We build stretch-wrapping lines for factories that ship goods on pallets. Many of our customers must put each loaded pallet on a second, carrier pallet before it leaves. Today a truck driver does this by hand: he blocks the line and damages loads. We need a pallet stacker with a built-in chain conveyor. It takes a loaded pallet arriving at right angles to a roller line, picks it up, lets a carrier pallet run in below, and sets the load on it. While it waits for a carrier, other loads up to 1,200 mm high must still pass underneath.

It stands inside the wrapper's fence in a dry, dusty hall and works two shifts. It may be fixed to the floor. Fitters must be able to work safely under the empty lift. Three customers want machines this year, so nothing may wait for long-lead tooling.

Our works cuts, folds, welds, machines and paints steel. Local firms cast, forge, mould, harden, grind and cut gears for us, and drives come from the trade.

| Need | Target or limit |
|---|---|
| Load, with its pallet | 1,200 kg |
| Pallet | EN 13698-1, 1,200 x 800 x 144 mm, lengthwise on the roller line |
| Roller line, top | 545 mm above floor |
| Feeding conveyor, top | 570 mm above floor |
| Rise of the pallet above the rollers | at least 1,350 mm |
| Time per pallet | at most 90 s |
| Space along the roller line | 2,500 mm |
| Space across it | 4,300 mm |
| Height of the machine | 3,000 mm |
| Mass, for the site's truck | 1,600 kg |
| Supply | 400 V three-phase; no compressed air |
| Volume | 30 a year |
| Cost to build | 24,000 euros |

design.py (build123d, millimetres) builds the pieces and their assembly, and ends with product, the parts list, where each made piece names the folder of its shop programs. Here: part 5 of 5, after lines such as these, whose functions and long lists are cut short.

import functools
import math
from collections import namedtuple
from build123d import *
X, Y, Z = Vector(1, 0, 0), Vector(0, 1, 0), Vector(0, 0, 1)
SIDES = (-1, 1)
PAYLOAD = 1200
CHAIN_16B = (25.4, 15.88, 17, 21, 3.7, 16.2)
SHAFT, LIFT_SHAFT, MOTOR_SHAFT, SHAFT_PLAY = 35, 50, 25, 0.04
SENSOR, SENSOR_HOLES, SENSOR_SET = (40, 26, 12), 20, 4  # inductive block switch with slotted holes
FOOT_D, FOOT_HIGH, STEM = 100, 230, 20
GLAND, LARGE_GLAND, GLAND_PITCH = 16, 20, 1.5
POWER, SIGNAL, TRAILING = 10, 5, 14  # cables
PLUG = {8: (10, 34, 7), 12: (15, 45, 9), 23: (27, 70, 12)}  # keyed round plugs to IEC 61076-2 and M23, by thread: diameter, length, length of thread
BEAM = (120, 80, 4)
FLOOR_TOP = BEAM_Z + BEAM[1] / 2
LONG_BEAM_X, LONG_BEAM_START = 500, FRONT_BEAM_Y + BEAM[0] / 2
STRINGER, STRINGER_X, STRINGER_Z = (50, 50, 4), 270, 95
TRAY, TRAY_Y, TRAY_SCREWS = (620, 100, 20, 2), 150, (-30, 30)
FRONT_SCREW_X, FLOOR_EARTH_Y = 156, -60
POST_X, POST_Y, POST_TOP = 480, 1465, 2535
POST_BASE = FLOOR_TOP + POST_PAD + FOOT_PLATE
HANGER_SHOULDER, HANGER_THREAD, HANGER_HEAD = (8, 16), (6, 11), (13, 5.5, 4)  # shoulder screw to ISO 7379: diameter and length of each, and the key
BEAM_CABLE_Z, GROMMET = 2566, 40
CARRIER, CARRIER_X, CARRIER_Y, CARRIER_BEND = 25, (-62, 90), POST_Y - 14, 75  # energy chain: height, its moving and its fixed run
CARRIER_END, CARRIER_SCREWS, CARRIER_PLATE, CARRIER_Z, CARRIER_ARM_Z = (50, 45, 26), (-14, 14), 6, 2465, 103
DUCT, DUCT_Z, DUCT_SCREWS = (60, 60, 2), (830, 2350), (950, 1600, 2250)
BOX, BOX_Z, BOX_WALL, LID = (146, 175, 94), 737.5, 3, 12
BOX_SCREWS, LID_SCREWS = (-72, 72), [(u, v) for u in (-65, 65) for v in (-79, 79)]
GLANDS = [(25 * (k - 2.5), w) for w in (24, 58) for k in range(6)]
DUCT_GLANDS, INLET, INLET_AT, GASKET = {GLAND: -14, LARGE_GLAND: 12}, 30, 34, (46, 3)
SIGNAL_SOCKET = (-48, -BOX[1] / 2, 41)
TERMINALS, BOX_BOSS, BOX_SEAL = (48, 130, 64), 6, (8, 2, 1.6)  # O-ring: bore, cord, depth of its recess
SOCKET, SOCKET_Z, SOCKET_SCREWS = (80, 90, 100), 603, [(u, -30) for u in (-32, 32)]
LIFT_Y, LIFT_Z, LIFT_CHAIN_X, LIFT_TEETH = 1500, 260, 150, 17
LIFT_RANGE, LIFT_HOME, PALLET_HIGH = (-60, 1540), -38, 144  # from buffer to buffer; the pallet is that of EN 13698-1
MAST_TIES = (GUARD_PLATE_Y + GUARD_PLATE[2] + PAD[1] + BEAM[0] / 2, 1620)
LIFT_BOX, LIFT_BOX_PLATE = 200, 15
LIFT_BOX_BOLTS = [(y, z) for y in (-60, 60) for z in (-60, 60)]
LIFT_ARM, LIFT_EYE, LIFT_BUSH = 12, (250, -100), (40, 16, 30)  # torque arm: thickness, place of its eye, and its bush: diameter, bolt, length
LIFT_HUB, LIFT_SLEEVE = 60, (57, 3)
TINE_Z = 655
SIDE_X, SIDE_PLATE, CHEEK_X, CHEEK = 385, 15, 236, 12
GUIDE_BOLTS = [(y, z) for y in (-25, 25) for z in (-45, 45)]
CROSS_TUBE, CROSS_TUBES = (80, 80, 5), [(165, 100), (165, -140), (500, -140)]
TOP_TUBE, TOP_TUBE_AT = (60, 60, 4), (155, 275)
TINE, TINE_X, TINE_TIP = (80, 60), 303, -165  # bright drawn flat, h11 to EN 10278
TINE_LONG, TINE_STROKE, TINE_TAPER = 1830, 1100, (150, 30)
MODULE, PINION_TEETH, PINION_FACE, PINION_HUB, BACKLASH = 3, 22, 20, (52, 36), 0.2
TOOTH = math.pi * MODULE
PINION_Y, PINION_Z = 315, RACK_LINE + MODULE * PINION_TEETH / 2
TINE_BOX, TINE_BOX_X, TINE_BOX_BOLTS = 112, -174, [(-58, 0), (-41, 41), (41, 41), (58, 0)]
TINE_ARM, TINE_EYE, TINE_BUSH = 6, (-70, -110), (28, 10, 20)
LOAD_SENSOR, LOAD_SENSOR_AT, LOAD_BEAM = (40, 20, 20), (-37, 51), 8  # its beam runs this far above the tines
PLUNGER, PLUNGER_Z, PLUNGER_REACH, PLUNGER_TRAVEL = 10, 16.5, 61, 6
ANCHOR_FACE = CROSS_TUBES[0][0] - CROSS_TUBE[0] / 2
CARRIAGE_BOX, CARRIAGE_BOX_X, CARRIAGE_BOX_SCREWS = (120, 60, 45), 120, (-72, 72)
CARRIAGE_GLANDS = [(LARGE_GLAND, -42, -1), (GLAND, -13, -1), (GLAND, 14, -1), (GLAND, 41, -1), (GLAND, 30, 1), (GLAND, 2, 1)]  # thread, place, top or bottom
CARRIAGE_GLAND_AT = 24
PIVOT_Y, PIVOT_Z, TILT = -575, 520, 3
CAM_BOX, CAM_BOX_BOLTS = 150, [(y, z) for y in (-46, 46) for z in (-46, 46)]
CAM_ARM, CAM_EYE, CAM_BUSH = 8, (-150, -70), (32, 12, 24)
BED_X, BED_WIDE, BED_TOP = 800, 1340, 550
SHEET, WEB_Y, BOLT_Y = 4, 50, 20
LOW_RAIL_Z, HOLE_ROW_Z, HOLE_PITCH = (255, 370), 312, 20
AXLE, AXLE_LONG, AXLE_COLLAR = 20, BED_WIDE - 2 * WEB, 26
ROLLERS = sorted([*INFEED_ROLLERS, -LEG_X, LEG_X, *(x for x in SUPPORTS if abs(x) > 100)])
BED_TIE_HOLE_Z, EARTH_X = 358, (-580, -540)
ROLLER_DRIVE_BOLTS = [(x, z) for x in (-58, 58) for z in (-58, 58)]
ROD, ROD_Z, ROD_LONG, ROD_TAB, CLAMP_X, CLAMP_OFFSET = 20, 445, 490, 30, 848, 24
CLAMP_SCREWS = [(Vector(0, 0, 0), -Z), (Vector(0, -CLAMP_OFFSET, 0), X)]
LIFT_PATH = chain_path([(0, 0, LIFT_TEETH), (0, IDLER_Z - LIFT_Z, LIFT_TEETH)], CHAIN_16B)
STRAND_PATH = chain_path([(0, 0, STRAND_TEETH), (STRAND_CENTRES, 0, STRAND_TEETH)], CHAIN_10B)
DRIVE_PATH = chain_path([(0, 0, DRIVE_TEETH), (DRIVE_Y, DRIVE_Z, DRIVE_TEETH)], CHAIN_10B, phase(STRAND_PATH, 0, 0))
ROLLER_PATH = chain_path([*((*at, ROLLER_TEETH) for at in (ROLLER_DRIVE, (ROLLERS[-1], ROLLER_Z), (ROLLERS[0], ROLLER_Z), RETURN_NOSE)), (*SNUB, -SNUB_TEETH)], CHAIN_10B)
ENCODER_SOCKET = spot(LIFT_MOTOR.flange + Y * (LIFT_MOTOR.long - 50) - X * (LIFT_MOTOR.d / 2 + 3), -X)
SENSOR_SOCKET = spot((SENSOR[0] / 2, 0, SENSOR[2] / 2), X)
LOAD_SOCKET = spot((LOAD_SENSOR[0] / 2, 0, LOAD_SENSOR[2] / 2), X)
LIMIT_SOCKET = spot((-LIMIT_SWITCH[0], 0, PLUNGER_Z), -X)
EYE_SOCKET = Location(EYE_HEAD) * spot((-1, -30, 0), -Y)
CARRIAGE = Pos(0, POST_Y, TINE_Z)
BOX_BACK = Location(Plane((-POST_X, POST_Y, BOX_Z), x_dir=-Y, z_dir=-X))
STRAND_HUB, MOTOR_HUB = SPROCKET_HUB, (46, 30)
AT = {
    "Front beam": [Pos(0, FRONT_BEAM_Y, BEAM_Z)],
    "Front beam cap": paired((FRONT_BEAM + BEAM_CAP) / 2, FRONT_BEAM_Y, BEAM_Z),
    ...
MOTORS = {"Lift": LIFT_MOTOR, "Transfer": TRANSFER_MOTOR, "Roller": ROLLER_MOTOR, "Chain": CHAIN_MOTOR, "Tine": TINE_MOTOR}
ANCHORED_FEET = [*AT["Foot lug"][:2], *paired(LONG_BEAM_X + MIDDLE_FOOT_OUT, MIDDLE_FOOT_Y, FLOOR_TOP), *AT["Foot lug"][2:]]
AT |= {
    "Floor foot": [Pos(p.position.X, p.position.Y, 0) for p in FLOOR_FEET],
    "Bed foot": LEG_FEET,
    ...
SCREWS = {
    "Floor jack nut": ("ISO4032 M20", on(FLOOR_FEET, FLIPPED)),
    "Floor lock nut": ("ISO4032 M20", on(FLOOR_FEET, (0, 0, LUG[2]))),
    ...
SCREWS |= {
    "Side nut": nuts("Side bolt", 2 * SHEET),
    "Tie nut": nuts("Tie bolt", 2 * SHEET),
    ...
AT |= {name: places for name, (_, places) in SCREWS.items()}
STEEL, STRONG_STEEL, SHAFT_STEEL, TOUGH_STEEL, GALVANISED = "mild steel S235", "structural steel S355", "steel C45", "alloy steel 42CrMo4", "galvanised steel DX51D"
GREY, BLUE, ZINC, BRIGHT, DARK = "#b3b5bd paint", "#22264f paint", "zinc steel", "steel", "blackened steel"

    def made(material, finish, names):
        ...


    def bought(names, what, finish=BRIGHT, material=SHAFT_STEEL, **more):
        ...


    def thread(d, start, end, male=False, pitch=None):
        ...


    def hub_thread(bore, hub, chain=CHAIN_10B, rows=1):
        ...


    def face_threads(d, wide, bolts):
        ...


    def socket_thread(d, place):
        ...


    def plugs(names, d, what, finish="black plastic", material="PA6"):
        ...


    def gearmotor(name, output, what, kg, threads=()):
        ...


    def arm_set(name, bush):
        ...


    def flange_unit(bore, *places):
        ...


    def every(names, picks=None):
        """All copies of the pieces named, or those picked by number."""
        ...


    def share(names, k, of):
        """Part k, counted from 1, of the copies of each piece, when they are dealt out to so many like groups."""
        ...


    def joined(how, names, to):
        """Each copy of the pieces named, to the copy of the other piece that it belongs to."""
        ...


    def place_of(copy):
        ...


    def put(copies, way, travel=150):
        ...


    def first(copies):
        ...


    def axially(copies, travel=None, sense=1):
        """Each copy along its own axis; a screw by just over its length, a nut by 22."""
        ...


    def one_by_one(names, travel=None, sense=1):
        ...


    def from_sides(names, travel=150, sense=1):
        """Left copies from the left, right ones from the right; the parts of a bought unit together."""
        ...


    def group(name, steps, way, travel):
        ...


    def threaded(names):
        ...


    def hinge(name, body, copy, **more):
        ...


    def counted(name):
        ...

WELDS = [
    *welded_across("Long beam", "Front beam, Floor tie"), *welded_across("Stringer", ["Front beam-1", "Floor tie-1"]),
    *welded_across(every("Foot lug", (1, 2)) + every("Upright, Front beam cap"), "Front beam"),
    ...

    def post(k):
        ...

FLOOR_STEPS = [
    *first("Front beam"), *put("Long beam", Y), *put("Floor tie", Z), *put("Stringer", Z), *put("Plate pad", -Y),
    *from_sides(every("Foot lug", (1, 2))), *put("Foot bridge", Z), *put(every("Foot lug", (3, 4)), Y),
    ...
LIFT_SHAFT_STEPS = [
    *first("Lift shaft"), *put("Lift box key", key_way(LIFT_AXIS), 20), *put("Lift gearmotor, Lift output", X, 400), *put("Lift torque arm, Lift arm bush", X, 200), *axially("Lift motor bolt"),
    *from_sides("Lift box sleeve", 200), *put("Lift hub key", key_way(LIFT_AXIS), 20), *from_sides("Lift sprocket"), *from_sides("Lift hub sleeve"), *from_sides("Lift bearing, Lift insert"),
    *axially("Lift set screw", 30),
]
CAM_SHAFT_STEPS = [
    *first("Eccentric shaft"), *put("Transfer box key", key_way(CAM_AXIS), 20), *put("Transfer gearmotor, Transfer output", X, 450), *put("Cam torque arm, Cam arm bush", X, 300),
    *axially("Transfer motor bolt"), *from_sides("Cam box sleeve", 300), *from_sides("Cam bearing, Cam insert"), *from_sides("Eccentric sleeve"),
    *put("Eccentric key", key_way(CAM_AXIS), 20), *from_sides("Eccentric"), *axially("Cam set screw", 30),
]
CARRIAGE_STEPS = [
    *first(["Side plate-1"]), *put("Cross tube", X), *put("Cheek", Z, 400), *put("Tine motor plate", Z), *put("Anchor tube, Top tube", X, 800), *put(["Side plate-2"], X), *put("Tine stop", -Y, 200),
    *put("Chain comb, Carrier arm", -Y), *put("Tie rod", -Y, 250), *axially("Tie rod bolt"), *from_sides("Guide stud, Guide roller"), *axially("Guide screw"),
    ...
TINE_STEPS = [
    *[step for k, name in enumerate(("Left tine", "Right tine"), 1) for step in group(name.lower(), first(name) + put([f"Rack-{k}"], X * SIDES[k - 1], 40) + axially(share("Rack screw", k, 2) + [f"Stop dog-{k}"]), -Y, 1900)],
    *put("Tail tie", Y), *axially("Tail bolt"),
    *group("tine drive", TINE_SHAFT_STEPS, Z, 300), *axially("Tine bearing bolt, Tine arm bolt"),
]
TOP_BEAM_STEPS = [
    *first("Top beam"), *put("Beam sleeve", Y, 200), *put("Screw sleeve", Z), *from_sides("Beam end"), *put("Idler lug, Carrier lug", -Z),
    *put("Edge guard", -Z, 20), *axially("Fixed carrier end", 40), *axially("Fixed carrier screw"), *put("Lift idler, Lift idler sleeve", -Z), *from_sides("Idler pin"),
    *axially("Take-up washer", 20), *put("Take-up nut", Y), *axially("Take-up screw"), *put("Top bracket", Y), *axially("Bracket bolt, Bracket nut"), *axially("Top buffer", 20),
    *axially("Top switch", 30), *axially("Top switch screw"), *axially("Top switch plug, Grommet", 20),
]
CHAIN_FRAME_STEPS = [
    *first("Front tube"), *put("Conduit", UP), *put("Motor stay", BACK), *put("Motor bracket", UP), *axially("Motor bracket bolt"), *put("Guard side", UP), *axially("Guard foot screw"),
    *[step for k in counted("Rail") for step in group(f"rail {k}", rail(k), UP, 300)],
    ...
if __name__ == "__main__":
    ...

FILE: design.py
    BED_STEPS = [
        *first("Low rail"), *from_sides(every("Leg", (1, 2))), *put(every("Bed tie", (1, 2)), Y), *put(every("Leg", (3, 4)), Y), *put("Rear frame", Y), *one_by_one("Side bolt, Side nut"),
        *put("Roller support", Z), *axially("Earth lug", 20), *axially("Support bolt, Support nut, Earth bolt, Earth nut"),
        *put("Infeed link", -X), *put(["Bed tie-3"], -X), *axially("Link bolt, Link nut"),
        *put("Infeed front", -Y), *put("Infeed back", Y), *axially("Tie bolt, Tie nut, Leg screw"), *put("Infeed leg", -Z), *axially("Infeed leg bolt"), *one_by_one("Infeed leg nut", 30),
        *[step for k in counted("Bed foot") for step in group(f"bed foot {k}", first([f"Bed foot-{k}"]) + put([f"Bed jack nut-{k}"], Z, 170) + (put([f"Leg sole-{k}"], Z, 150) if k <= 4 else []), -Z, 150)],
        *one_by_one("Bed lock nut", 130),
        *group("roller drive", first("Roller gearmotor, Roller motor shaft") + put("Roller motor sprocket", Y, 50) + axially("Roller set screw", 30) + put("Stand-off", Y), -Y, 100), *axially("Roller motor bolt"),
        *put("Roller idler, Roller idler sleeve, Return guide", -Y, 50), *axially("Snub bolt, Snub tail bolt, Return guide screw"),
        *axially("Snub plate, Snub washer, Snub nut, Snub tail nut", 40), *axially("Roller motor plug", 15),
        *put("End tray", X), *axially("End tray bolt, End tray nut, End tray stud, Stud nut"),
    ]
    ORDER = [
        *FLOOR_STEPS,
        *axially("Slack switch", 30), *axially("Slack switch screw"), *axially("Slack switch plug", 15),
        *group("lift drive", LIFT_SHAFT_STEPS, Z, 300), *axially("Lift bearing bolt, Lift bearing nut, Lift arm bolt"), *axially("Bottom switch", 30), *axially("Bottom switch screw"),
        *axially("Cam switch", 30), *axially("Cam switch screw"), *group("transfer drive", CAM_SHAFT_STEPS, Z, 300), *axially("Cam bearing bolt, Cam arm bolt"),
        *axially("Lift motor plug, Encoder plug, Bottom switch plug, Transfer motor plug, Cam switch plug", 15),
        *[step for k in counted("Post") for step in group(f"post {k}", post(k), Z, 100)], *one_by_one("Post bolt"), *axially("Bottom buffer", 20), *put("Lock pin", Z),
        *group("carriage", CARRIAGE_STEPS, Z, 2400), *put("Limit switch, Limit plunger", Z), *axially("Limit switch screw"), *axially("Limit switch plug", 15),
        *group("top beam", TOP_BEAM_STEPS, Z, 300), *axially("Beam bolt"), *threaded("Lift chain"),
        *[{"put": [f"Chain keeper-{k}"], "path": [[0, -45, 0], [0, 0, 120], [-s * LIFT_CHAIN_X, 0, 0], [0, -300, 0]]} for k, s in enumerate(SIDES, 1)], *axially("Keeper bolt"),
        *put("Central plate", -Y), *axially("Plate screw"), *axially("Hanger bolt", 30),
        *put("Box seal", -X), *put("Terminal box", -X), *put("Terminals", -X), *axially("Box screw"), *put("Duct base", -X), *axially("Duct screw"), *axially("Gland, Duct gland, Large gland, Signal socket", 20),
        *put("Cable duct", -X), *axially("Duct cover screw"), *group("socket", first("Supply socket") + put("Socket gasket", Z, 20), -Z, 40), *axially("Socket screw"),
        *put("Box lid", -X), *axially("Lid screw"),
        *group("bed", BED_STEPS, Z, 2700), *group("chain frame", CHAIN_FRAME_STEPS, Z, 600), *axially("Pivot bolt"),
        *put("Roller tube, Roller axle", Z), *one_by_one("Axle bolt", 78), *threaded("Roller chain"),
        *put("Chain cover, Infeed cover", Z), *put("Corner guide, Photocell", Z), *axially("Cover screw, Corner screw, Cover stud, Cover stud nut"), *one_by_one("Photocell screw"), *axially("Photocell plug", 15),
        *[{"put": every(name), "path": [[0, 0, -20], [0, 42, 0], [0, 0, 300]]} for name in ("Cover nut", "Corner nut", "Photocell nut")], *TINE_STEPS, *axially("Tine motor plug", 15),
        *group("reflector rod", first("Reflector rod") + put("Rod tab", -X), X, 150), *axially("Rod bolt, Rod nut"), *put("Cross clamp", X, 400),
        *group("reflector", first("Reflector staff") + put("Reflector flag", -Y) + put("Reflector", Y) + axially("Reflector screw"), Z, 100), *axially("Cross clamp screw"),
    ]
    # The chains circulate and the track rollers turn on their studs, but each is listed with the body that carries it
    BODIES = {
        "frame": [],
        "carriage": every("Side plate, Cheek, Anchor tube, Cross tube, Top tube, Tie rod, Tie rod bolt, Tine stop, Chain comb, Chain keeper, Keeper bolt, Guide stud, Guide screw, Roller pin, Pin washer, Pin screw, "
                          "Tine gearmotor, Tine motor bolt, Tine bearing, Tine bearing bolt, Tine switch, Tine switch screw, Load sensor, Load sensor screw, Carriage box, Carriage box screw, Carriage gland, Large carriage gland, "
                          "Tine motor plate, Tine torque arm, Tine arm bush, Tine arm bolt, Carrier arm, Moving carrier end, Moving carrier screw, Limit switch, Limit switch screw, "
                          "Tine motor plug, Tine switch plug, Load sensor plug, Limit switch plug"),
        "limit plunger": every("Limit plunger"),
        "tines": every("Left tine, Right tine, Rack, Rack screw, Stop dog, Tail tie, Tail bolt"),
        "chain frame": every("Front tube, Conduit, Rear tube, Track lug, Track stud, Track roller, Track nut, Rail, Guide holder, Chain guide, Chain guide screw, Return strip, Return screw, Head plate, Head floor, Nose plate, "
                             "Sprocket cover, Nose screw, Tail plate, Draw bar, Draw screw, Draw nut, Take-up pin, Strand idler sleeve, Stub, Rail foot, Rail bolt, Strand chain, Drive chain, Rail bearing, Rail bearing bolt, Rail bearing nut, "
                             "Motor bracket, Motor bracket bolt, Motor stay, Motor stay bolt, Motor hanger, Motor hanger bolt, Chain gearmotor, Chain motor bolt, Chain motor plug, Drive guard, Guard front, Guard screw, Guard side, Guard foot screw, Hood, Hood screw"),
        "lift shaft": every("Lift shaft, Lift output, Lift box key, Lift hub key, Lift sprocket, Lift box sleeve, Lift hub sleeve, Lift insert, Lift set screw"),
        "pinion shaft": every("Tine shaft, Tine output, Tine box key, Pinion key, Pinion, Tine box sleeve, Tine shaft sleeve, Pinion sleeve, Tine insert, Tine set screw"),
        "transfer": every("Eccentric shaft, Transfer output, Transfer box key, Eccentric key, Eccentric, Cam box sleeve, Eccentric sleeve, Cam insert, Cam set screw"),
        "chains": every("Chain shaft, Chain key, Strand sprocket, Drive sprocket, Short sleeve, Middle sleeve, Long sleeve, Rail insert, Pivot insert, Chain set screw"),
        "chain motor": every("Chain motor shaft, Chain motor sprocket, Chain motor set screw"),
        "rollers": every("Roller motor shaft, Roller motor sprocket, Roller set screw"),
        "roller idler": every("Roller idler"),
        **{f"lift idler {k}": [f"Lift idler-{k}"] for k in counted("Lift idler")},
        **{f"strand idler {k}": [f"Strand idler-{k}"] for k in counted("Strand idler")},
        **{f"guide roller {k}": [f"Guide roller-{k}"] for k in counted("Guide roller")},
        **{f"tine roller {k}": share("Tine roller, Roller bush", k, len(AT["Tine roller"])) for k in counted("Tine roller")},
        **{f"roller {k}": [f"Roller tube-{k}"] for k in counted("Roller tube")},
    }

    def cable(d, *stretches, finish="#35373b rubber"):
        """Each stretch is (body, corners) and, unless four diameters, the radius of its bends; from one stretch to the next the cable hangs free."""
        through = []
        for body, corners, radius, *_ in ((*stretch, 4 * d) for stretch in stretches):
            points = [Vector(p) for p in corners]
            ways = [(b - a).normalized() for a, b in zip(points, points[1:])]
            stations = [(points[0], ways[0])]
            for p, a, b in zip(points[1:], ways, ways[1:]):
                back = radius * math.tan(math.radians(a.get_angle(b)) / 2)
                stations += [(p - a * back, a), (p + b * back, b)] if back > 0.1 else []
            through += [[body, [round(v, 2) for v in p], [round(v, 4) for v in way]] for p, way in [*stations, (points[-1], ways[-1])]]
        return {"d": d, "finish": finish, "through": through}

    def to_plug(copy, d, lead):
        """A straight run into the back of a plug."""
        return [(place_of(copy) * Pos(0, 0, PLUG[d][1] + z)).position for z in (lead, 0)]

    def from_gland(k, low, lane=None):
        """From the terminals through gland k, and down behind the post."""
        v, w = GLANDS[k]
        x, y, z = -POST_X - w, behind(k), BOX_Z + v
        return [(x, POST_Y + TERMINALS[0] / 2, z), (x, y, z), (lane or x, y, low)]

    def behind(k):
        return POST_Y + 235 + 14 * (k % 6)

    def lane_of(k):
        return -LONG_BEAM_X - 12 * max(k - 5, 0)

    def over_foot(k, end):
        """On, forward over the foot of the post."""
        return [*from_gland(k, POST_BASE + 20, lane_of(k)), (lane_of(k), end, POST_BASE + 20)]

    def along_floor(k, end):
        """And further along the left floor beam."""
        return [*over_foot(k, 1290), (lane_of(k), 1180, CABLE_Z), (lane_of(k), end, CABLE_Z)]

    def to_shoe(k, copy, low):
        """Along the back of the rear floor tie, under the plate of the torque arm."""
        x, _, z = place_of(copy).position
        return [*from_gland(k, FLOOR_TOP + 5), (-415, behind(k), FLOOR_TOP + 5), (-415, TIE_BACK, low), (x, TIE_BACK, low), (x, TIE_BACK, z), *to_plug(copy, 8, 25)]

    def up_the_mast(gland, lane):
        """Up the duct, and in a bow into the top beam."""
        duct, bow = [-POST_X - INLET_AT, POST_Y - DUCT_GLANDS[gland]], [-POST_X - 62, POST_Y + lane]
        return [(*duct, BOX_Z + TERMINALS[1] / 2), (*duct, DUCT_Z[1] + 25), (*bow, BEAM_CABLE_Z - 100), (*bow, BEAM_CABLE_Z), (-300, bow[1], BEAM_CABLE_Z)]

    def from_carriage_gland(k, reach):
        _, u, s = CARRIAGE_GLANDS[k]
        x, z = CARRIAGE_BOX_X + u, CROSS_TUBES[0][1] - s * (CARRIAGE_BOX[1] / 2 - 10)
        return [(x, GLAND_Y, z), (x, GLAND_Y, reach)]

    def on_carriage(*corners, plug=(), radius=()):
        return "carriage", [*(Vector(p) + CARRIAGE.position for p in corners), *plug], *radius

    CABLE_Z, EARTH_LEAD = FLOOR_TOP + 22, "#a9b81e plastic"
    TRAY_Z, TIE_BACK, UNDER_BED = STRINGER_Z + STRINGER[1] / 2 + 7, MAST_TIES[1] + BEAM[0] / 2 + 5, LOW_RAIL_Z[0] - 7
    GLAND_Y, LOOP_Y, SWITCH_X = ANCHOR_FACE + CROSS_TUBE[0] + CARRIAGE_GLAND_AT, CARRIER_Y - POST_Y, SIDE_X - SENSOR[2] / 2
    LOOP = [(CARRIER_X[1], LOOP_Y, 20), (CARRIER_X[1], LOOP_Y, -100), (CARRIER_X[0], LOOP_Y, -100)]
    INTO = {name: to_plug(f"{name} plug-1", d, lead) for name, d, lead in (("Bottom switch", 8, 30), ("Top switch", 8, 25), ("Photocell", 8, 25), ("Encoder", 12, 35), ("Lift motor", 23, 60),
                                                                           ("Transfer motor", 23, 60), ("Roller motor", 23, 45), ("Chain motor", 23, 40), ("Tine motor", 23, 60))}
    CAM_INTO = [to_plug(copy, 8, 25) for copy in every("Cam switch plug")]
    SIGNAL_IN = (BOX_BACK * Pos(*SIGNAL_SOCKET)).position
    EARTH_LEADS = [[(x, y, HOLE_ROW_Z - 16) for y in (-12, WEB_Y - SHEET - 14)] for x in EARTH_X]
    # The ties that hold the fixed cables to the beams, every 300, are left out
    CABLES = [
        cable(22, ("frame", [(-POST_X - INLET_AT, POST_Y, z) for z in (SOCKET_Z + SOCKET[1] / 2, BOX_Z - TERMINALS[1] / 2)])),  # supply socket to terminals
        cable(7, ("frame", [SIGNAL_IN + (0, 0, BOX_WALL), SIGNAL_IN + (0, 0, 45), (SIGNAL_IN.X, POST_Y + TERMINALS[0] / 2, SIGNAL_IN.Z + 70)])),  # signal socket to terminals
        cable(SIGNAL, ("frame", [*over_foot(0, 1325), *((x, 1325, UNDER_BED) for x in (lane_of(0), 520)), *((560, 1355, z) for z in (UNDER_BED, BED_TOP + 15)), *INTO["Photocell"]])),
        *[cable(SIGNAL, ("frame", to_shoe(k, copy, low))) for k, (copy, low) in enumerate(zip(every("Slack switch plug"), (56, 48)), 1)],  # slack-chain switches
        cable(SIGNAL, ("frame", [*from_gland(3, 200), (INTO["Bottom switch"][0].X, INTO["Bottom switch"][0].Y, 200), *INTO["Bottom switch"]])),  # bottom switch
        cable(POWER, ("frame", [*from_gland(4, CABLE_Z), (-380, INTO["Lift motor"][0].Y, CABLE_Z), *INTO["Lift motor"]])),  # lift motor and brake
        cable(7, ("frame", [*from_gland(5, CABLE_Z), (-380, 1825, CABLE_Z), (INTO["Encoder"][0].X, 1825, LIFT_Z - 30), *INTO["Encoder"]])),  # encoder
        cable(POWER, ("frame", [*over_foot(6, 1310), (-400, 1310, UNDER_BED), *((INTO["Roller motor"][0].X, y, UNDER_BED) for y in (1310, INTO["Roller motor"][0].Y)), *INTO["Roller motor"]])),  # roller motor
        cable(POWER, ("frame", [*along_floor(7, INTO["Transfer motor"][0].Y), (-330, INTO["Transfer motor"][0].Y, CABLE_Z), *INTO["Transfer motor"]])),  # transfer motor and brake
        cable(SIGNAL, ("frame", [*along_floor(8, CAM_INTO[0][0].Y), (CAM_INTO[0][0].X, CAM_INTO[0][0].Y, CABLE_Z), *CAM_INTO[0]])),  # transfer up
        cable(SIGNAL, ("frame", [*along_floor(9, TRAY_Y + 20), (-420, TRAY_Y + 20, CABLE_Z), (-330, TRAY_Y + 20, TRAY_Z), (230, TRAY_Y + 20, TRAY_Z), *CAM_INTO[1]])),  # transfer down
        cable(8, ("frame", [*along_floor(10, TRAY_Y - 20), (-420, TRAY_Y - 20, CABLE_Z), *((s * 330, TRAY_Y - 20, TRAY_Z) for s in SIDES), (420, TRAY_Y - 20, 140), (520, TRAY_Y - 30, 140),
                            (610, 20, 140), (600, -140, 150), (490, -185, 165), (368, -308, 150), (297, -353, 150)]),
              ("chain frame", INTO["Chain motor"]), finish="#8c8d90 rubber"),  # chain motor
        cable(SIGNAL, ("frame", [*along_floor(11, 80), (EARTH_X[0], -12, 180), *EARTH_LEADS[0]]), finish=EARTH_LEAD),  # earth of the bed
        cable(SIGNAL, ("frame", [*((-LONG_BEAM_X, FLOOR_EARTH_Y - 16, FLOOR_TOP + z) for z in (14, 40)), (-540, -20, 215), *EARTH_LEADS[1]]), finish=EARTH_LEAD),  # bond from floor frame to bed
        cable(SIGNAL, ("frame", [*up_the_mast(GLAND, 9), (-100, POST_Y + 9, BEAM_CABLE_Z), *((0, CARRIER_Y + 11, z) for z in (BEAM_CABLE_Z, 2500)), *INTO["Top switch"]])),  # top switch
        # The trailing cable hangs in an energy chain, in the free shaft between the central plate and the carriage.
        cable(TRAILING, ("frame", [*up_the_mast(LARGE_GLAND, -6), *((x, CARRIER_Y, BEAM_CABLE_Z) for x in (-150, CARRIER_X[1])), (CARRIER_X[1], CARRIER_Y, CARRIER_Z - 70)], 70),
              on_carriage(*LOOP, (CARRIER_X[0], LOOP_Y, 228), *from_carriage_gland(0, 228)[::-1], radius=[CARRIER_BEND])),
        cable(CARRIER, ("frame", [(CARRIER_X[1], CARRIER_Y, CARRIER_Z - z) for z in (CARRIER_END[1] / 2, 70)]),
              on_carriage(*LOOP, (CARRIER_X[0], LOOP_Y, CARRIER_ARM_Z - CARRIER_END[1] / 2), radius=[CARRIER_BEND]), finish="black plastic"),
        cable(POWER, on_carriage(*from_carriage_gland(1, 215), (107, PINION_Y + 85, 300), plug=INTO["Tine motor"])),  # tine motor and brake
        cable(SIGNAL, on_carriage(*from_carriage_gland(2, TOP_TUBE_AT[1] + TOP_TUBE[1] / 2 + PLUNGER_Z), plug=to_plug("Limit switch plug-1", 12, 70))),  # final limit switch
        cable(SIGNAL, on_carriage(*from_carriage_gland(3, 190), (330, GLAND_Y, 190), *((SIDE_X - LOAD_SENSOR[2] / 2, y, 162) for y in (195, LOAD_SENSOR_AT[0])), plug=to_plug("Load sensor plug-1", 8, 25))),  # load sensor
        cable(SIGNAL, on_carriage(*from_carriage_gland(4, -108), (SWITCH_X, GLAND_Y, -108), (SWITCH_X, 176, -55), plug=to_plug("Tine switch plug-1", 8, 25))),  # tines in
        cable(SIGNAL, on_carriage(*from_carriage_gland(5, -116), (SWITCH_X, 306, -116), plug=to_plug("Tine switch plug-2", 8, 25))),  # tines out
    ]

    COMBINED_ROLLER = "combined roller bearing 77.7 on a flange plate, side roller adjustable by 1.5 either way"
    SWITCH = "inductive proximity sensor 24 V PNP, block 40 x 26 x 12, socket M8"
    BED_ROLLER = "pallet conveyor roller 76 x 3, 1232 between frames, 5 kN, on sealed ball bearings, with hardened sprocket 10B-1 of 13 teeth"
    LIMIT = "roller plunger limit switch to EN 50047, two positive-opening contacts 24 V, socket M12"
    ENCLOSURE = "die-cast terminal enclosure IP65 175 x 146 x 94, with a partition between power and signals"

    product = {
        "name": "Pallet stacker with chain conveyor",
        "yearly": 30,
        "pieces": {
            **made(STEEL, GREY, "Plate pad, Stringer, Foot lug, Foot bridge, Upright, Front beam cap, Pivot plate, Cam stand, Cam motor plate, Lift stand, Lift motor plate, Chain shoe, Post pad, "
                   "Beam sleeve, Screw sleeve, Carrier lug, Beam end, Idler lug, Central plate, Top bracket, Duct base, Cable duct, Front tube, Conduit, Rear tube, Track lug, "
                   "Rail, Guide holder, Head plate, Head floor, Nose plate, Tail plate, Draw bar, Stub, Rail foot, Motor bracket, Motor stay, "
                   "Motor hanger, Drive guard, Guard front, Guard side, Hood, Limit cam, Lock block"),
            **made(STRONG_STEEL, GREY, "Front beam, Long beam, Floor tie, Top beam, Post, Post strip, Post foot, Post gusset"),
            **made(STRONG_STEEL, BLUE, "Side plate, Cheek, Anchor tube, Cross tube, Top tube, Tine stop, Chain comb, Tine motor plate, Left tine, Right tine, Tail tie"),
            **made(STEEL, BLUE, "Chain keeper, Carrier arm"),
            **made(STEEL, "#3c4250 paint", "Cable tray"),
            **made(TOUGH_STEEL, BRIGHT, "Lift shaft, Eccentric shaft, Chain shaft"),  # bought quenched and tempered, 900 MPa
            **made(SHAFT_STEEL, BRIGHT, "Tine shaft, Eccentric, Rack, Pinion, Tine roller, Roller pin, Idler pin, Take-up pin"),
            **made(STEEL, ZINC, "Tie rod, Leg sole, Infeed link, Stand-off, Snub plate, Rod tab, Reflector staff, Reflector flag, "
                   "Lift box sleeve, Lift hub sleeve, Cam box sleeve, Eccentric sleeve, Tine box sleeve, Tine shaft sleeve, Pinion sleeve"),
            **made(STRONG_STEEL, ZINC, "Reflector rod"),
            **made(GALVANISED, ZINC, "Leg, Low rail, Rear frame, Roller support, Bed tie, Infeed front, Infeed back, Infeed leg, Chain cover, Infeed cover, "
                   "Corner guide, End tray"),
            **made("stainless steel 304", "stainless steel", "Sprocket cover"),
            **made("HDPE", "#1f7a55 plastic", "Chain guide, Return strip, Return guide"),
            **made("aluminium 6063-T6", "#1559b8 anodised aluminium", "Short sleeve, Middle sleeve, Long sleeve"),
            **gearmotor("Lift", "Lift output", "bevel-helical geared brake motor 400 V 2.2 kW, 97:1, hollow shaft 50, with encoder and hand release for the brake", 88, face_threads(12, LIFT_BOX, LIFT_BOX_BOLTS) + socket_thread(12, ENCODER_SOCKET)),
            **gearmotor("Transfer", "Transfer output", "bevel-helical geared brake motor 400 V 0.75 kW, 90:1, hollow shaft 35", 34, face_threads(10, CAM_BOX, CAM_BOX_BOLTS)),
            **gearmotor("Tine", "Tine output", "worm geared brake motor 400 V 0.37 kW, 25:1, hollow shaft 35, with slip coupling", 17, face_threads(8, TINE_BOX, TINE_BOX_BOLTS)),
            **gearmotor("Chain", "Chain motor shaft", "helical geared motor 400 V 0.75 kW, 28:1, on feet", 21),
            **gearmotor("Roller", "Roller motor shaft", "helical geared motor 400 V 0.55 kW, 28:1, flange 200", 19, [thread(10, (u, v, 0), (u, v, -14)) for u, v in ROLLER_DRIVE_BOLTS]),
            **arm_set("Lift", LIFT_BUSH),
            **arm_set("Cam", CAM_BUSH),
            **arm_set("Tine", TINE_BUSH),
            **flange_unit(LIFT_SHAFT, "Lift"),
            **flange_unit(SHAFT, "Cam", "Tine", "Rail", "Pivot"),
            **bought("Roller tube", BED_ROLLER, ZINC, STEEL),
            **bought("Roller axle", BED_ROLLER, threads=[thread(10, (0, 0, s * AXLE_LONG / 2), (0, 0, s * (AXLE_LONG / 2 - 24))) for s in SIDES]),
            **bought("Hanger bolt", "socket head shoulder screw ISO 7379 8 x 16, thread M6", ZINC, threads=[thread(HANGER_THREAD[0], (0, 0, 0), (0, 0, -HANGER_THREAD[1]), True)]),
            **bought("Lock pin", "clevis pin ISO 2341 30 x 120", ZINC),
            **{name: {"bought": "ISO7089 M16", "finish": ZINC} for name in ("Take-up washer", "Snub washer")},
            **bought("Pin washer", "washer DIN 440 11x34x3", ZINC),
            **bought("Roller bush", "wrapped bronze bush 25x28x30, lined with PTFE", "bronze", "phosphor bronze"),
            **bought("Guide stud", COMBINED_ROLLER, threads=[thread(10, (u, v, 0), (u, v, 15)) for u, v in GUIDE_BOLTS]),
            **bought("Guide roller", COMBINED_ROLLER),
            **bought("Track stud", "track roller bearing KR 52 with stud M20 x 1.5", threads=[thread(20, (0, 0, -24), (0, 0, -41), True, 1.5)]),
            **bought("Track roller", "track roller bearing KR 52 with stud M20 x 1.5"),
            **bought("Lift box key", "parallel key DIN 6885 A 14x9x140"),
            **bought("Lift hub key", "parallel key DIN 6885 A 14x9x56"),
            **bought("Transfer box key, Tine box key", "parallel key DIN 6885 A 10x8x70"),
            **bought("Eccentric key, Pinion key, Chain key", "parallel key DIN 6885 A 10x8x36"),
            **bought("Lift sprocket", "sprocket 16B-1, 17 teeth, bore 50", DARK, threads=hub_thread(LIFT_SHAFT, (90, LIFT_HUB), CHAIN_16B)),
            **bought("Strand sprocket", "sprocket 10B-2, 17 teeth, bore 35", DARK, threads=hub_thread(SHAFT, STRAND_HUB, rows=2)),
            **bought("Drive sprocket", "sprocket 10B-1, 15 teeth, bore 35", DARK, threads=hub_thread(SHAFT, STRAND_HUB)),
            **bought("Chain motor sprocket", "sprocket 10B-1, 15 teeth, bore 25", DARK, threads=hub_thread(MOTOR_SHAFT, MOTOR_HUB)),
            **bought("Roller motor sprocket", "sprocket 10B-1, 13 teeth, bore 25", DARK, threads=hub_thread(MOTOR_SHAFT, MOTOR_HUB)),
            **bought("Lift idler, Lift idler sleeve", "idler sprocket 16B-1, 17 teeth, on a sealed double-row cylindrical roller bearing NNF 5007, static rating 98 kN, bore 35", DARK),
            **bought("Strand idler, Strand idler sleeve", "idler sprocket 10B-2, 17 teeth, on ball bearings, bore 20", DARK),
            **bought("Roller idler, Roller idler sleeve", "idler sprocket 10B-1, 14 teeth, on a ball bearing, bore 16", DARK),
            **bought("Lift chain", f"roller chain ISO 606 16B-1, {len(LIFT_PATH[0])} links, 60 kN", DARK),
            **bought("Strand chain", f"roller chain ISO 606 10B-2 with straight plates, {len(STRAND_PATH[0])} links", "#5d554b steel"),
            **bought("Drive chain", f"roller chain ISO 606 10B-1, {len(DRIVE_PATH[0])} links", "#5d554b steel"),
            **bought("Roller chain", f"roller chain ISO 606 10B-1, {len(ROLLER_PATH[0])} links", DARK),
            **bought("Floor foot, Bed foot", "levelling foot M20, plate 100, with anchor holes", ZINC, STEEL, threads=[thread(STEM, (0, 0, 30), (0, 0, FOOT_HIGH), True)]),
            **bought("Bottom buffer, Top buffer", "rubber buffer 40 x 30 with stud M10", "black rubber", "rubber NR", threads=[thread(10, (0, 0, 0), (0, 0, -16), True)]),
            **bought("Bottom switch, Top switch", SWITCH + ", range 5 at its end", "black plastic", "PBT-GF30", grams=60, threads=socket_thread(8, SENSOR_SOCKET)),
            **bought("Cam switch, Slack switch", SWITCH + ", range 5 at its side", "black plastic", "PBT-GF30", grams=60, threads=socket_thread(8, SENSOR_SOCKET)),
            **bought("Tine switch", SWITCH + ", range 8 at its face", "black plastic", "PBT-GF30", grams=60, threads=socket_thread(8, SENSOR_SOCKET)),
            **bought("Load sensor", "laser photoelectric sensor 24 V PNP with background suppression, set to 450, socket M8", "black plastic", "PBT-GF30", grams=40, threads=socket_thread(8, LOAD_SOCKET)),
            **bought("Limit switch", LIMIT, "#2b2d31 plastic", "PA6-GF30", threads=socket_thread(12, LIMIT_SOCKET)),
            **bought("Limit plunger", LIMIT),
            **bought("Photocell", "retro-reflective photoelectric sensor 24 V with hood, stand and socket M8", "#70736f steel", STEEL, grams=450, threads=socket_thread(8, EYE_SOCKET)),
            **plugs(", ".join(f"{name} motor plug" for name in MOTORS), 23, "screened motor plug M23, 8 poles, 630 V 30 A, with cable gland", "nickel", "zinc"),
            **plugs("Encoder plug, Limit switch plug", 12, "screened plug M12, 8 poles, 30 V, with moulded strain relief"),
            **plugs("Bottom switch plug, Top switch plug, Slack switch plug, Cam switch plug, Tine switch plug, Load sensor plug, Photocell plug", 8, "plug M8, 3 poles, 30 V, with moulded strain relief"),
            **bought("Reflector", "round reflector 80", "#44484c plastic", "acrylic"),
            **bought("Cross clamp", "cross clamp for two rods of 20, with two threads M8", "aluminium", "aluminium 6061-T6",
                     threads=[thread(8, at + way * 18, at + way * ROD / 2) for at, way in CLAMP_SCREWS]),
            **bought("Terminal box", ENCLOSURE, "#c6c7cb paint", "aluminium A380",
                     threads=[*(thread(4, (u, v, BOX[2] - LID), (u, v, BOX[2] - LID - 14)) for u, v in LID_SCREWS),
                              *(thread(GLAND, (-BOX[0] / 2, v, w), (BOX_WALL - BOX[0] / 2, v, w), pitch=GLAND_PITCH) for v, w in GLANDS),
                              thread(LARGE_GLAND, SIGNAL_SOCKET, Vector(SIGNAL_SOCKET) + Y * BOX_WALL, pitch=GLAND_PITCH),
                              *(thread(d, (u, BOX[1] / 2, INLET_AT), (u, BOX[1] / 2 - BOX_WALL, INLET_AT), pitch=GLAND_PITCH) for d, u in DUCT_GLANDS.items())]),
            **bought("Box lid", ENCLOSURE, "#c6c7cb paint", "aluminium A380"),
            **bought("Terminals", "terminal blocks, three tiers, 500 V 24 A, on DIN rail 35", "grey plastic", "PA6 V0", grams=350),
            **bought("Gland, Duct gland, Carriage gland", "EMC cable gland M16 x 1.5 for cable of 5 to 10", "nickel", "brass C360", threads=[thread(GLAND, (0, 0, 0), (0, 0, -8), True, GLAND_PITCH)]),
            **bought("Large gland, Large carriage gland", "EMC cable gland M20 x 1.5 for cable of 10 to 14", "nickel", "brass C360", threads=[thread(LARGE_GLAND, (0, 0, 0), (0, 0, -8), True, GLAND_PITCH)]),
            **bought("Grommet", "rubber grommet for a hole of 40 in a wall of 10", "black rubber", "rubber NBR"),
            **bought("Edge guard", "oval rubber grommet for a slot of 116 x 40 in a wall of 6", "black rubber", "rubber NBR"),
            **bought("Fixed carrier end, Moving carrier end", "end bracket with cable strain relief, of an energy chain 50 x 25, radius 75, 2150 long", "black plastic", "PA6-GF30"),
            **bought("Box seal", "ORING 8x2", "black rubber", "rubber NBR"),
            **bought("Earth lug, Floor earth lug", "angled ring lug 6 mm2, M8", "tin", "copper"),
            **bought("Socket gasket", "self-adhesive closed-cell foam gasket 30 x 46 x 3", "black rubber", "foam"),
            **bought("Supply socket", "heavy-duty connector 500 V 16 A, 24 poles and earth, with EMC hood", "#a5a6aa paint", "aluminium A380", grams=700),
            **bought("Signal socket", "screened panel socket M23, 26 poles, 30 V, thread M20 x 1.5", "nickel", "zinc", threads=[thread(LARGE_GLAND, (0, 0, 0), (0, 0, -BOX_WALL), True, GLAND_PITCH)]),
            **bought("Carriage box", "die-cast junction box IP65 with terminals 500 V 16 A", "#c6c7cb paint", "aluminium A380", grams=500,
                     threads=[thread(d, *((u, s * (CARRIAGE_BOX[1] / 2 - deep), CARRIAGE_GLAND_AT) for deep in (0, 10)), pitch=GLAND_PITCH) for d, u, s in CARRIAGE_GLANDS]),
            **{name: {"bought": standard, "finish": ZINC} for name, (standard, _) in SCREWS.items()},
        },
        "bodies": BODIES,
        "joins": [*WELDS, *joined("press", "Roller bush", "Tine roller"), ["Socket gasket-1", "Supply socket-1", "glue"], *joined("rests", "Lock pin", "Lock block")],
        "joints": [
            {"name": "lift", "type": "slide", "on": "frame", "moves": "carriage", "at": [0, POST_Y, TINE_Z], "axis": [0, 0, 1], "range": LIFT_RANGE},
            {"name": "tines", "type": "slide", "on": "carriage", "moves": "tines", "at": [0, POST_Y + PINION_Y, TINE_Z], "axis": [0, -1, 0], "range": [0, TINE_STROKE]},
            hinge("rollers", "frame", "Roller motor shaft-1"),
            hinge("transfer", "frame", "Eccentric shaft-1", range=[0, 180]),
            {"name": "tilt", "type": "hinge", "on": "frame", "moves": "chain frame", "at": [0, PIVOT_Y, PIVOT_Z], "axis": [1, 0, 0], "range": [0, TILT]},
            hinge("chains", "chain frame", "Chain shaft-1"),
            hinge("chain motor", "chain frame", "Chain motor sprocket-1"),
            hinge("lift shaft", "frame", "Lift shaft-1"),
            hinge("pinion shaft", "carriage", "Tine shaft-1"),
            hinge("roller idler", "frame", "Roller idler-1"),
            {"name": "limit plunger", "type": "slide", "on": "carriage", "moves": "limit plunger", "at": list((place_of("Limit switch-1") * Pos(0, 0, PLUNGER_Z)).position), "axis": [-1, 0, 0], "range": [0, PLUNGER_TRAVEL]},
            *[hinge(f"lift idler {k}", "frame", f"Lift idler-{k}") for k in counted("Lift idler")],
            *[hinge(f"strand idler {k}", "chain frame", f"Strand idler-{k}") for k in counted("Strand idler")],
            *[hinge(f"guide roller {k}", "carriage", f"Guide roller-{k}") for k in counted("Guide roller")],
            *[hinge(f"tine roller {k}", "carriage", f"Tine roller-{k}") for k in counted("Tine roller")],
            *[hinge(f"roller {k}", "frame", f"Roller tube-{k}") for k in counted("Roller tube")],
        ],
        "stops": [
            {"joint": "lift", "at": LIFT_RANGE[0], "between": ["Side plate-1", "Bottom buffer-1"]},
            {"joint": "lift", "at": LIFT_RANGE[1], "between": ["Side plate-1", "Top buffer-1"]},
            {"joint": "tines", "at": 0, "between": ["Stop dog-1", "Tine stop-1"]},
            {"joint": "tines", "at": TINE_STROKE, "between": ["Tail tie-1", "Cheek-1"]},
        ],
        # The lift shaft and the pinion shaft drive their slides; the couples are written from the slides, which the controller commands
        # Guide and tine rollers roll only while they bear, and have no couple
        "couples": [
            *[{"follows": "lift shaft", "drive": "lift", "ratio": 360 / (LIFT_TEETH * CHAIN_16B[0]), "between": [f"Lift sprocket-{k}", f"Chain comb-{k}"], "belt": f"Lift chain-{k}"} for k in counted("Lift chain")],
            *[{"follows": f"lift idler {k}", "drive": "lift shaft", "between": [f"Lift idler-{k}", f"Lift sprocket-{k}"], "belt": f"Lift chain-{k}"} for k in counted("Lift idler")],
            {"follows": "pinion shaft", "drive": "tines", "ratio": -360 / (PINION_TEETH * TOOTH), "between": ["Pinion-2", "Rack-2"]},
            {"follows": "chain motor", "drive": "chains", "between": ["Chain motor sprocket-1", "Drive sprocket-1"], "belt": "Drive chain-1"},
            *[{"follows": f"strand idler {k}", "drive": "chains", "between": [f"Strand idler-{k}", f"Strand sprocket-{k}"], "belt": f"Strand chain-{k}"} for k in counted("Strand idler")],
            *[{"follows": f"roller {k}", "drive": "rollers", "between": [f"Roller tube-{k}", "Roller motor sprocket-1"], "belt": "Roller chain-1"} for k in counted("Roller tube")],
            {"follows": "roller idler", "drive": "rollers", "between": ["Roller idler-1", "Roller motor sprocket-1"], "belt": "Roller chain-1", "crossed": True},
        ],
        "followers": [{"joint": "tilt", "between": ["Track roller-1", "Eccentric-1"], "toward": -1},
                      {"joint": "limit plunger", "between": ["Limit plunger-1", *every("Limit cam")], "toward": -1}],
        "drives": [
            {"joint": "lift", "by": ["Lift gearmotor-1", "Lift output-1"], "rated": 19300, "peak": 29000, "speed": 107, "brake": True},
            {"joint": "tines", "by": ["Tine gearmotor-1", "Tine output-1"], "rated": 1370, "peak": 2050, "speed": 190, "brake": True},
            {"joint": "rollers", "by": ["Roller gearmotor-1", "Roller motor shaft-1"], "rated": 100, "peak": 150, "speed": 304},
            {"joint": "chains", "by": ["Chain gearmotor-1", "Chain motor shaft-1"], "rated": 135, "peak": 200, "speed": 304},
            {"joint": "transfer", "by": ["Transfer gearmotor-1", "Transfer output-1"], "rated": 430, "peak": 645, "speed": 95, "brake": True},
        ],
        "tools": [{"on": "Right tine-1", "at": [0, BED_WIDE / 2 + TINE_STROKE, TINE_Z + TINE[1] / 2], "payload_kg": PAYLOAD}],
        # The cabinet stands apart. Two screened cables come from it to the left post:
        #   to the supply socket, 400 V three-phase from four inverters and one reversing contactor, each behind its motor breaker, all cut by the cabinet's stop button and safety relay;
        #   400 V for the three brake rectifiers, 0.2 A each, which drop with their drives; earth
        #   to the signal socket, 24 V DC 2 A and all signals; only the encoder's are not plain on and off
        # Every screen is bonded all round at both ends, by its EMC gland or its plug.
        # The machine works inside the wrapper's fence, whose doors are in the same stop circuit; each motor's thermal protector opens it too.
        # lift motor 4.8 A and its brake: inverter 1, screened cable 4 x 1 + 4 x 0.5; its encoder: counter input of inverter 1, screened cable 8 x 0.25
        # tine motor 1.1 A and its brake: inverter 2, hybrid chain cable for a radius of 70 to the carriage box, its power cores 4 x 1 + 4 x 0.5 and signal cores 10 x 0.25 screened apart; then as the lift motor
        # chain motor 1.8 A: inverter 3, and roller motor 1.4 A: inverter 4, screened cables 4 x 1 + 2 x 0.5
        # transfer motor 1.8 A and its brake: reversing contactor, screened cable 4 x 1 + 4 x 0.5
        # top, bottom and two cam switches: PLC inputs, cables 3 x 0.34; two tine switches likewise, through the carriage box
        # final limit switch: both channels of the stop circuit, through the carriage box, cable 4 x 0.34; two slack-chain switches: a relay in the stop circuit, cables 3 x 0.34
        # load sensor: PLC input, through the carriage box; the tines draw back only when they have sunk so far that it sees no deck board
        # earth: the terminal rail is screwed to the mast; a core in each motor cable earths carriage and chain frame; 6 mm2 goes to the bolts on the bed
        "cables": CABLES,
        "order": ORDER,
        "show": [
            {"move": {"transfer": 180}, "seconds": 0.7},
            {"move": {"chains": -720}, "seconds": 0.8, "steady": True},
            {"move": {"transfer": 0, "lift": LIFT_HOME}, "seconds": 0.7},
            {"move": {"tines": TINE_STROKE}, "seconds": 1},
            {"move": {"lift": 1300}, "seconds": 1.3},
            {"move": {"rollers": 720}, "seconds": 0.8, "steady": True},
            {"move": {"lift": LIFT_HOME + PALLET_HIGH}, "seconds": 1.1},
            {"move": {"tines": 0}, "seconds": 0.9},
        ],
        "carries": [{"on": on_what, "newtons": 10 * PAYLOAD} for on_what in (every("Roller tube", range(3, len(ROLLERS) + 1)), every("Strand chain"), every("Left tine, Right tine"))],
        "stands": False,
        # Each foot takes two floor anchors M12, which belong to the building; the two between the long beams only bear down, and take none.
        "mounted": every("Floor foot")[:len(ANCHORED_FEET)] + every("Bed foot"),
        "spec": {"grams": 1240000, "volts": 400},
    }
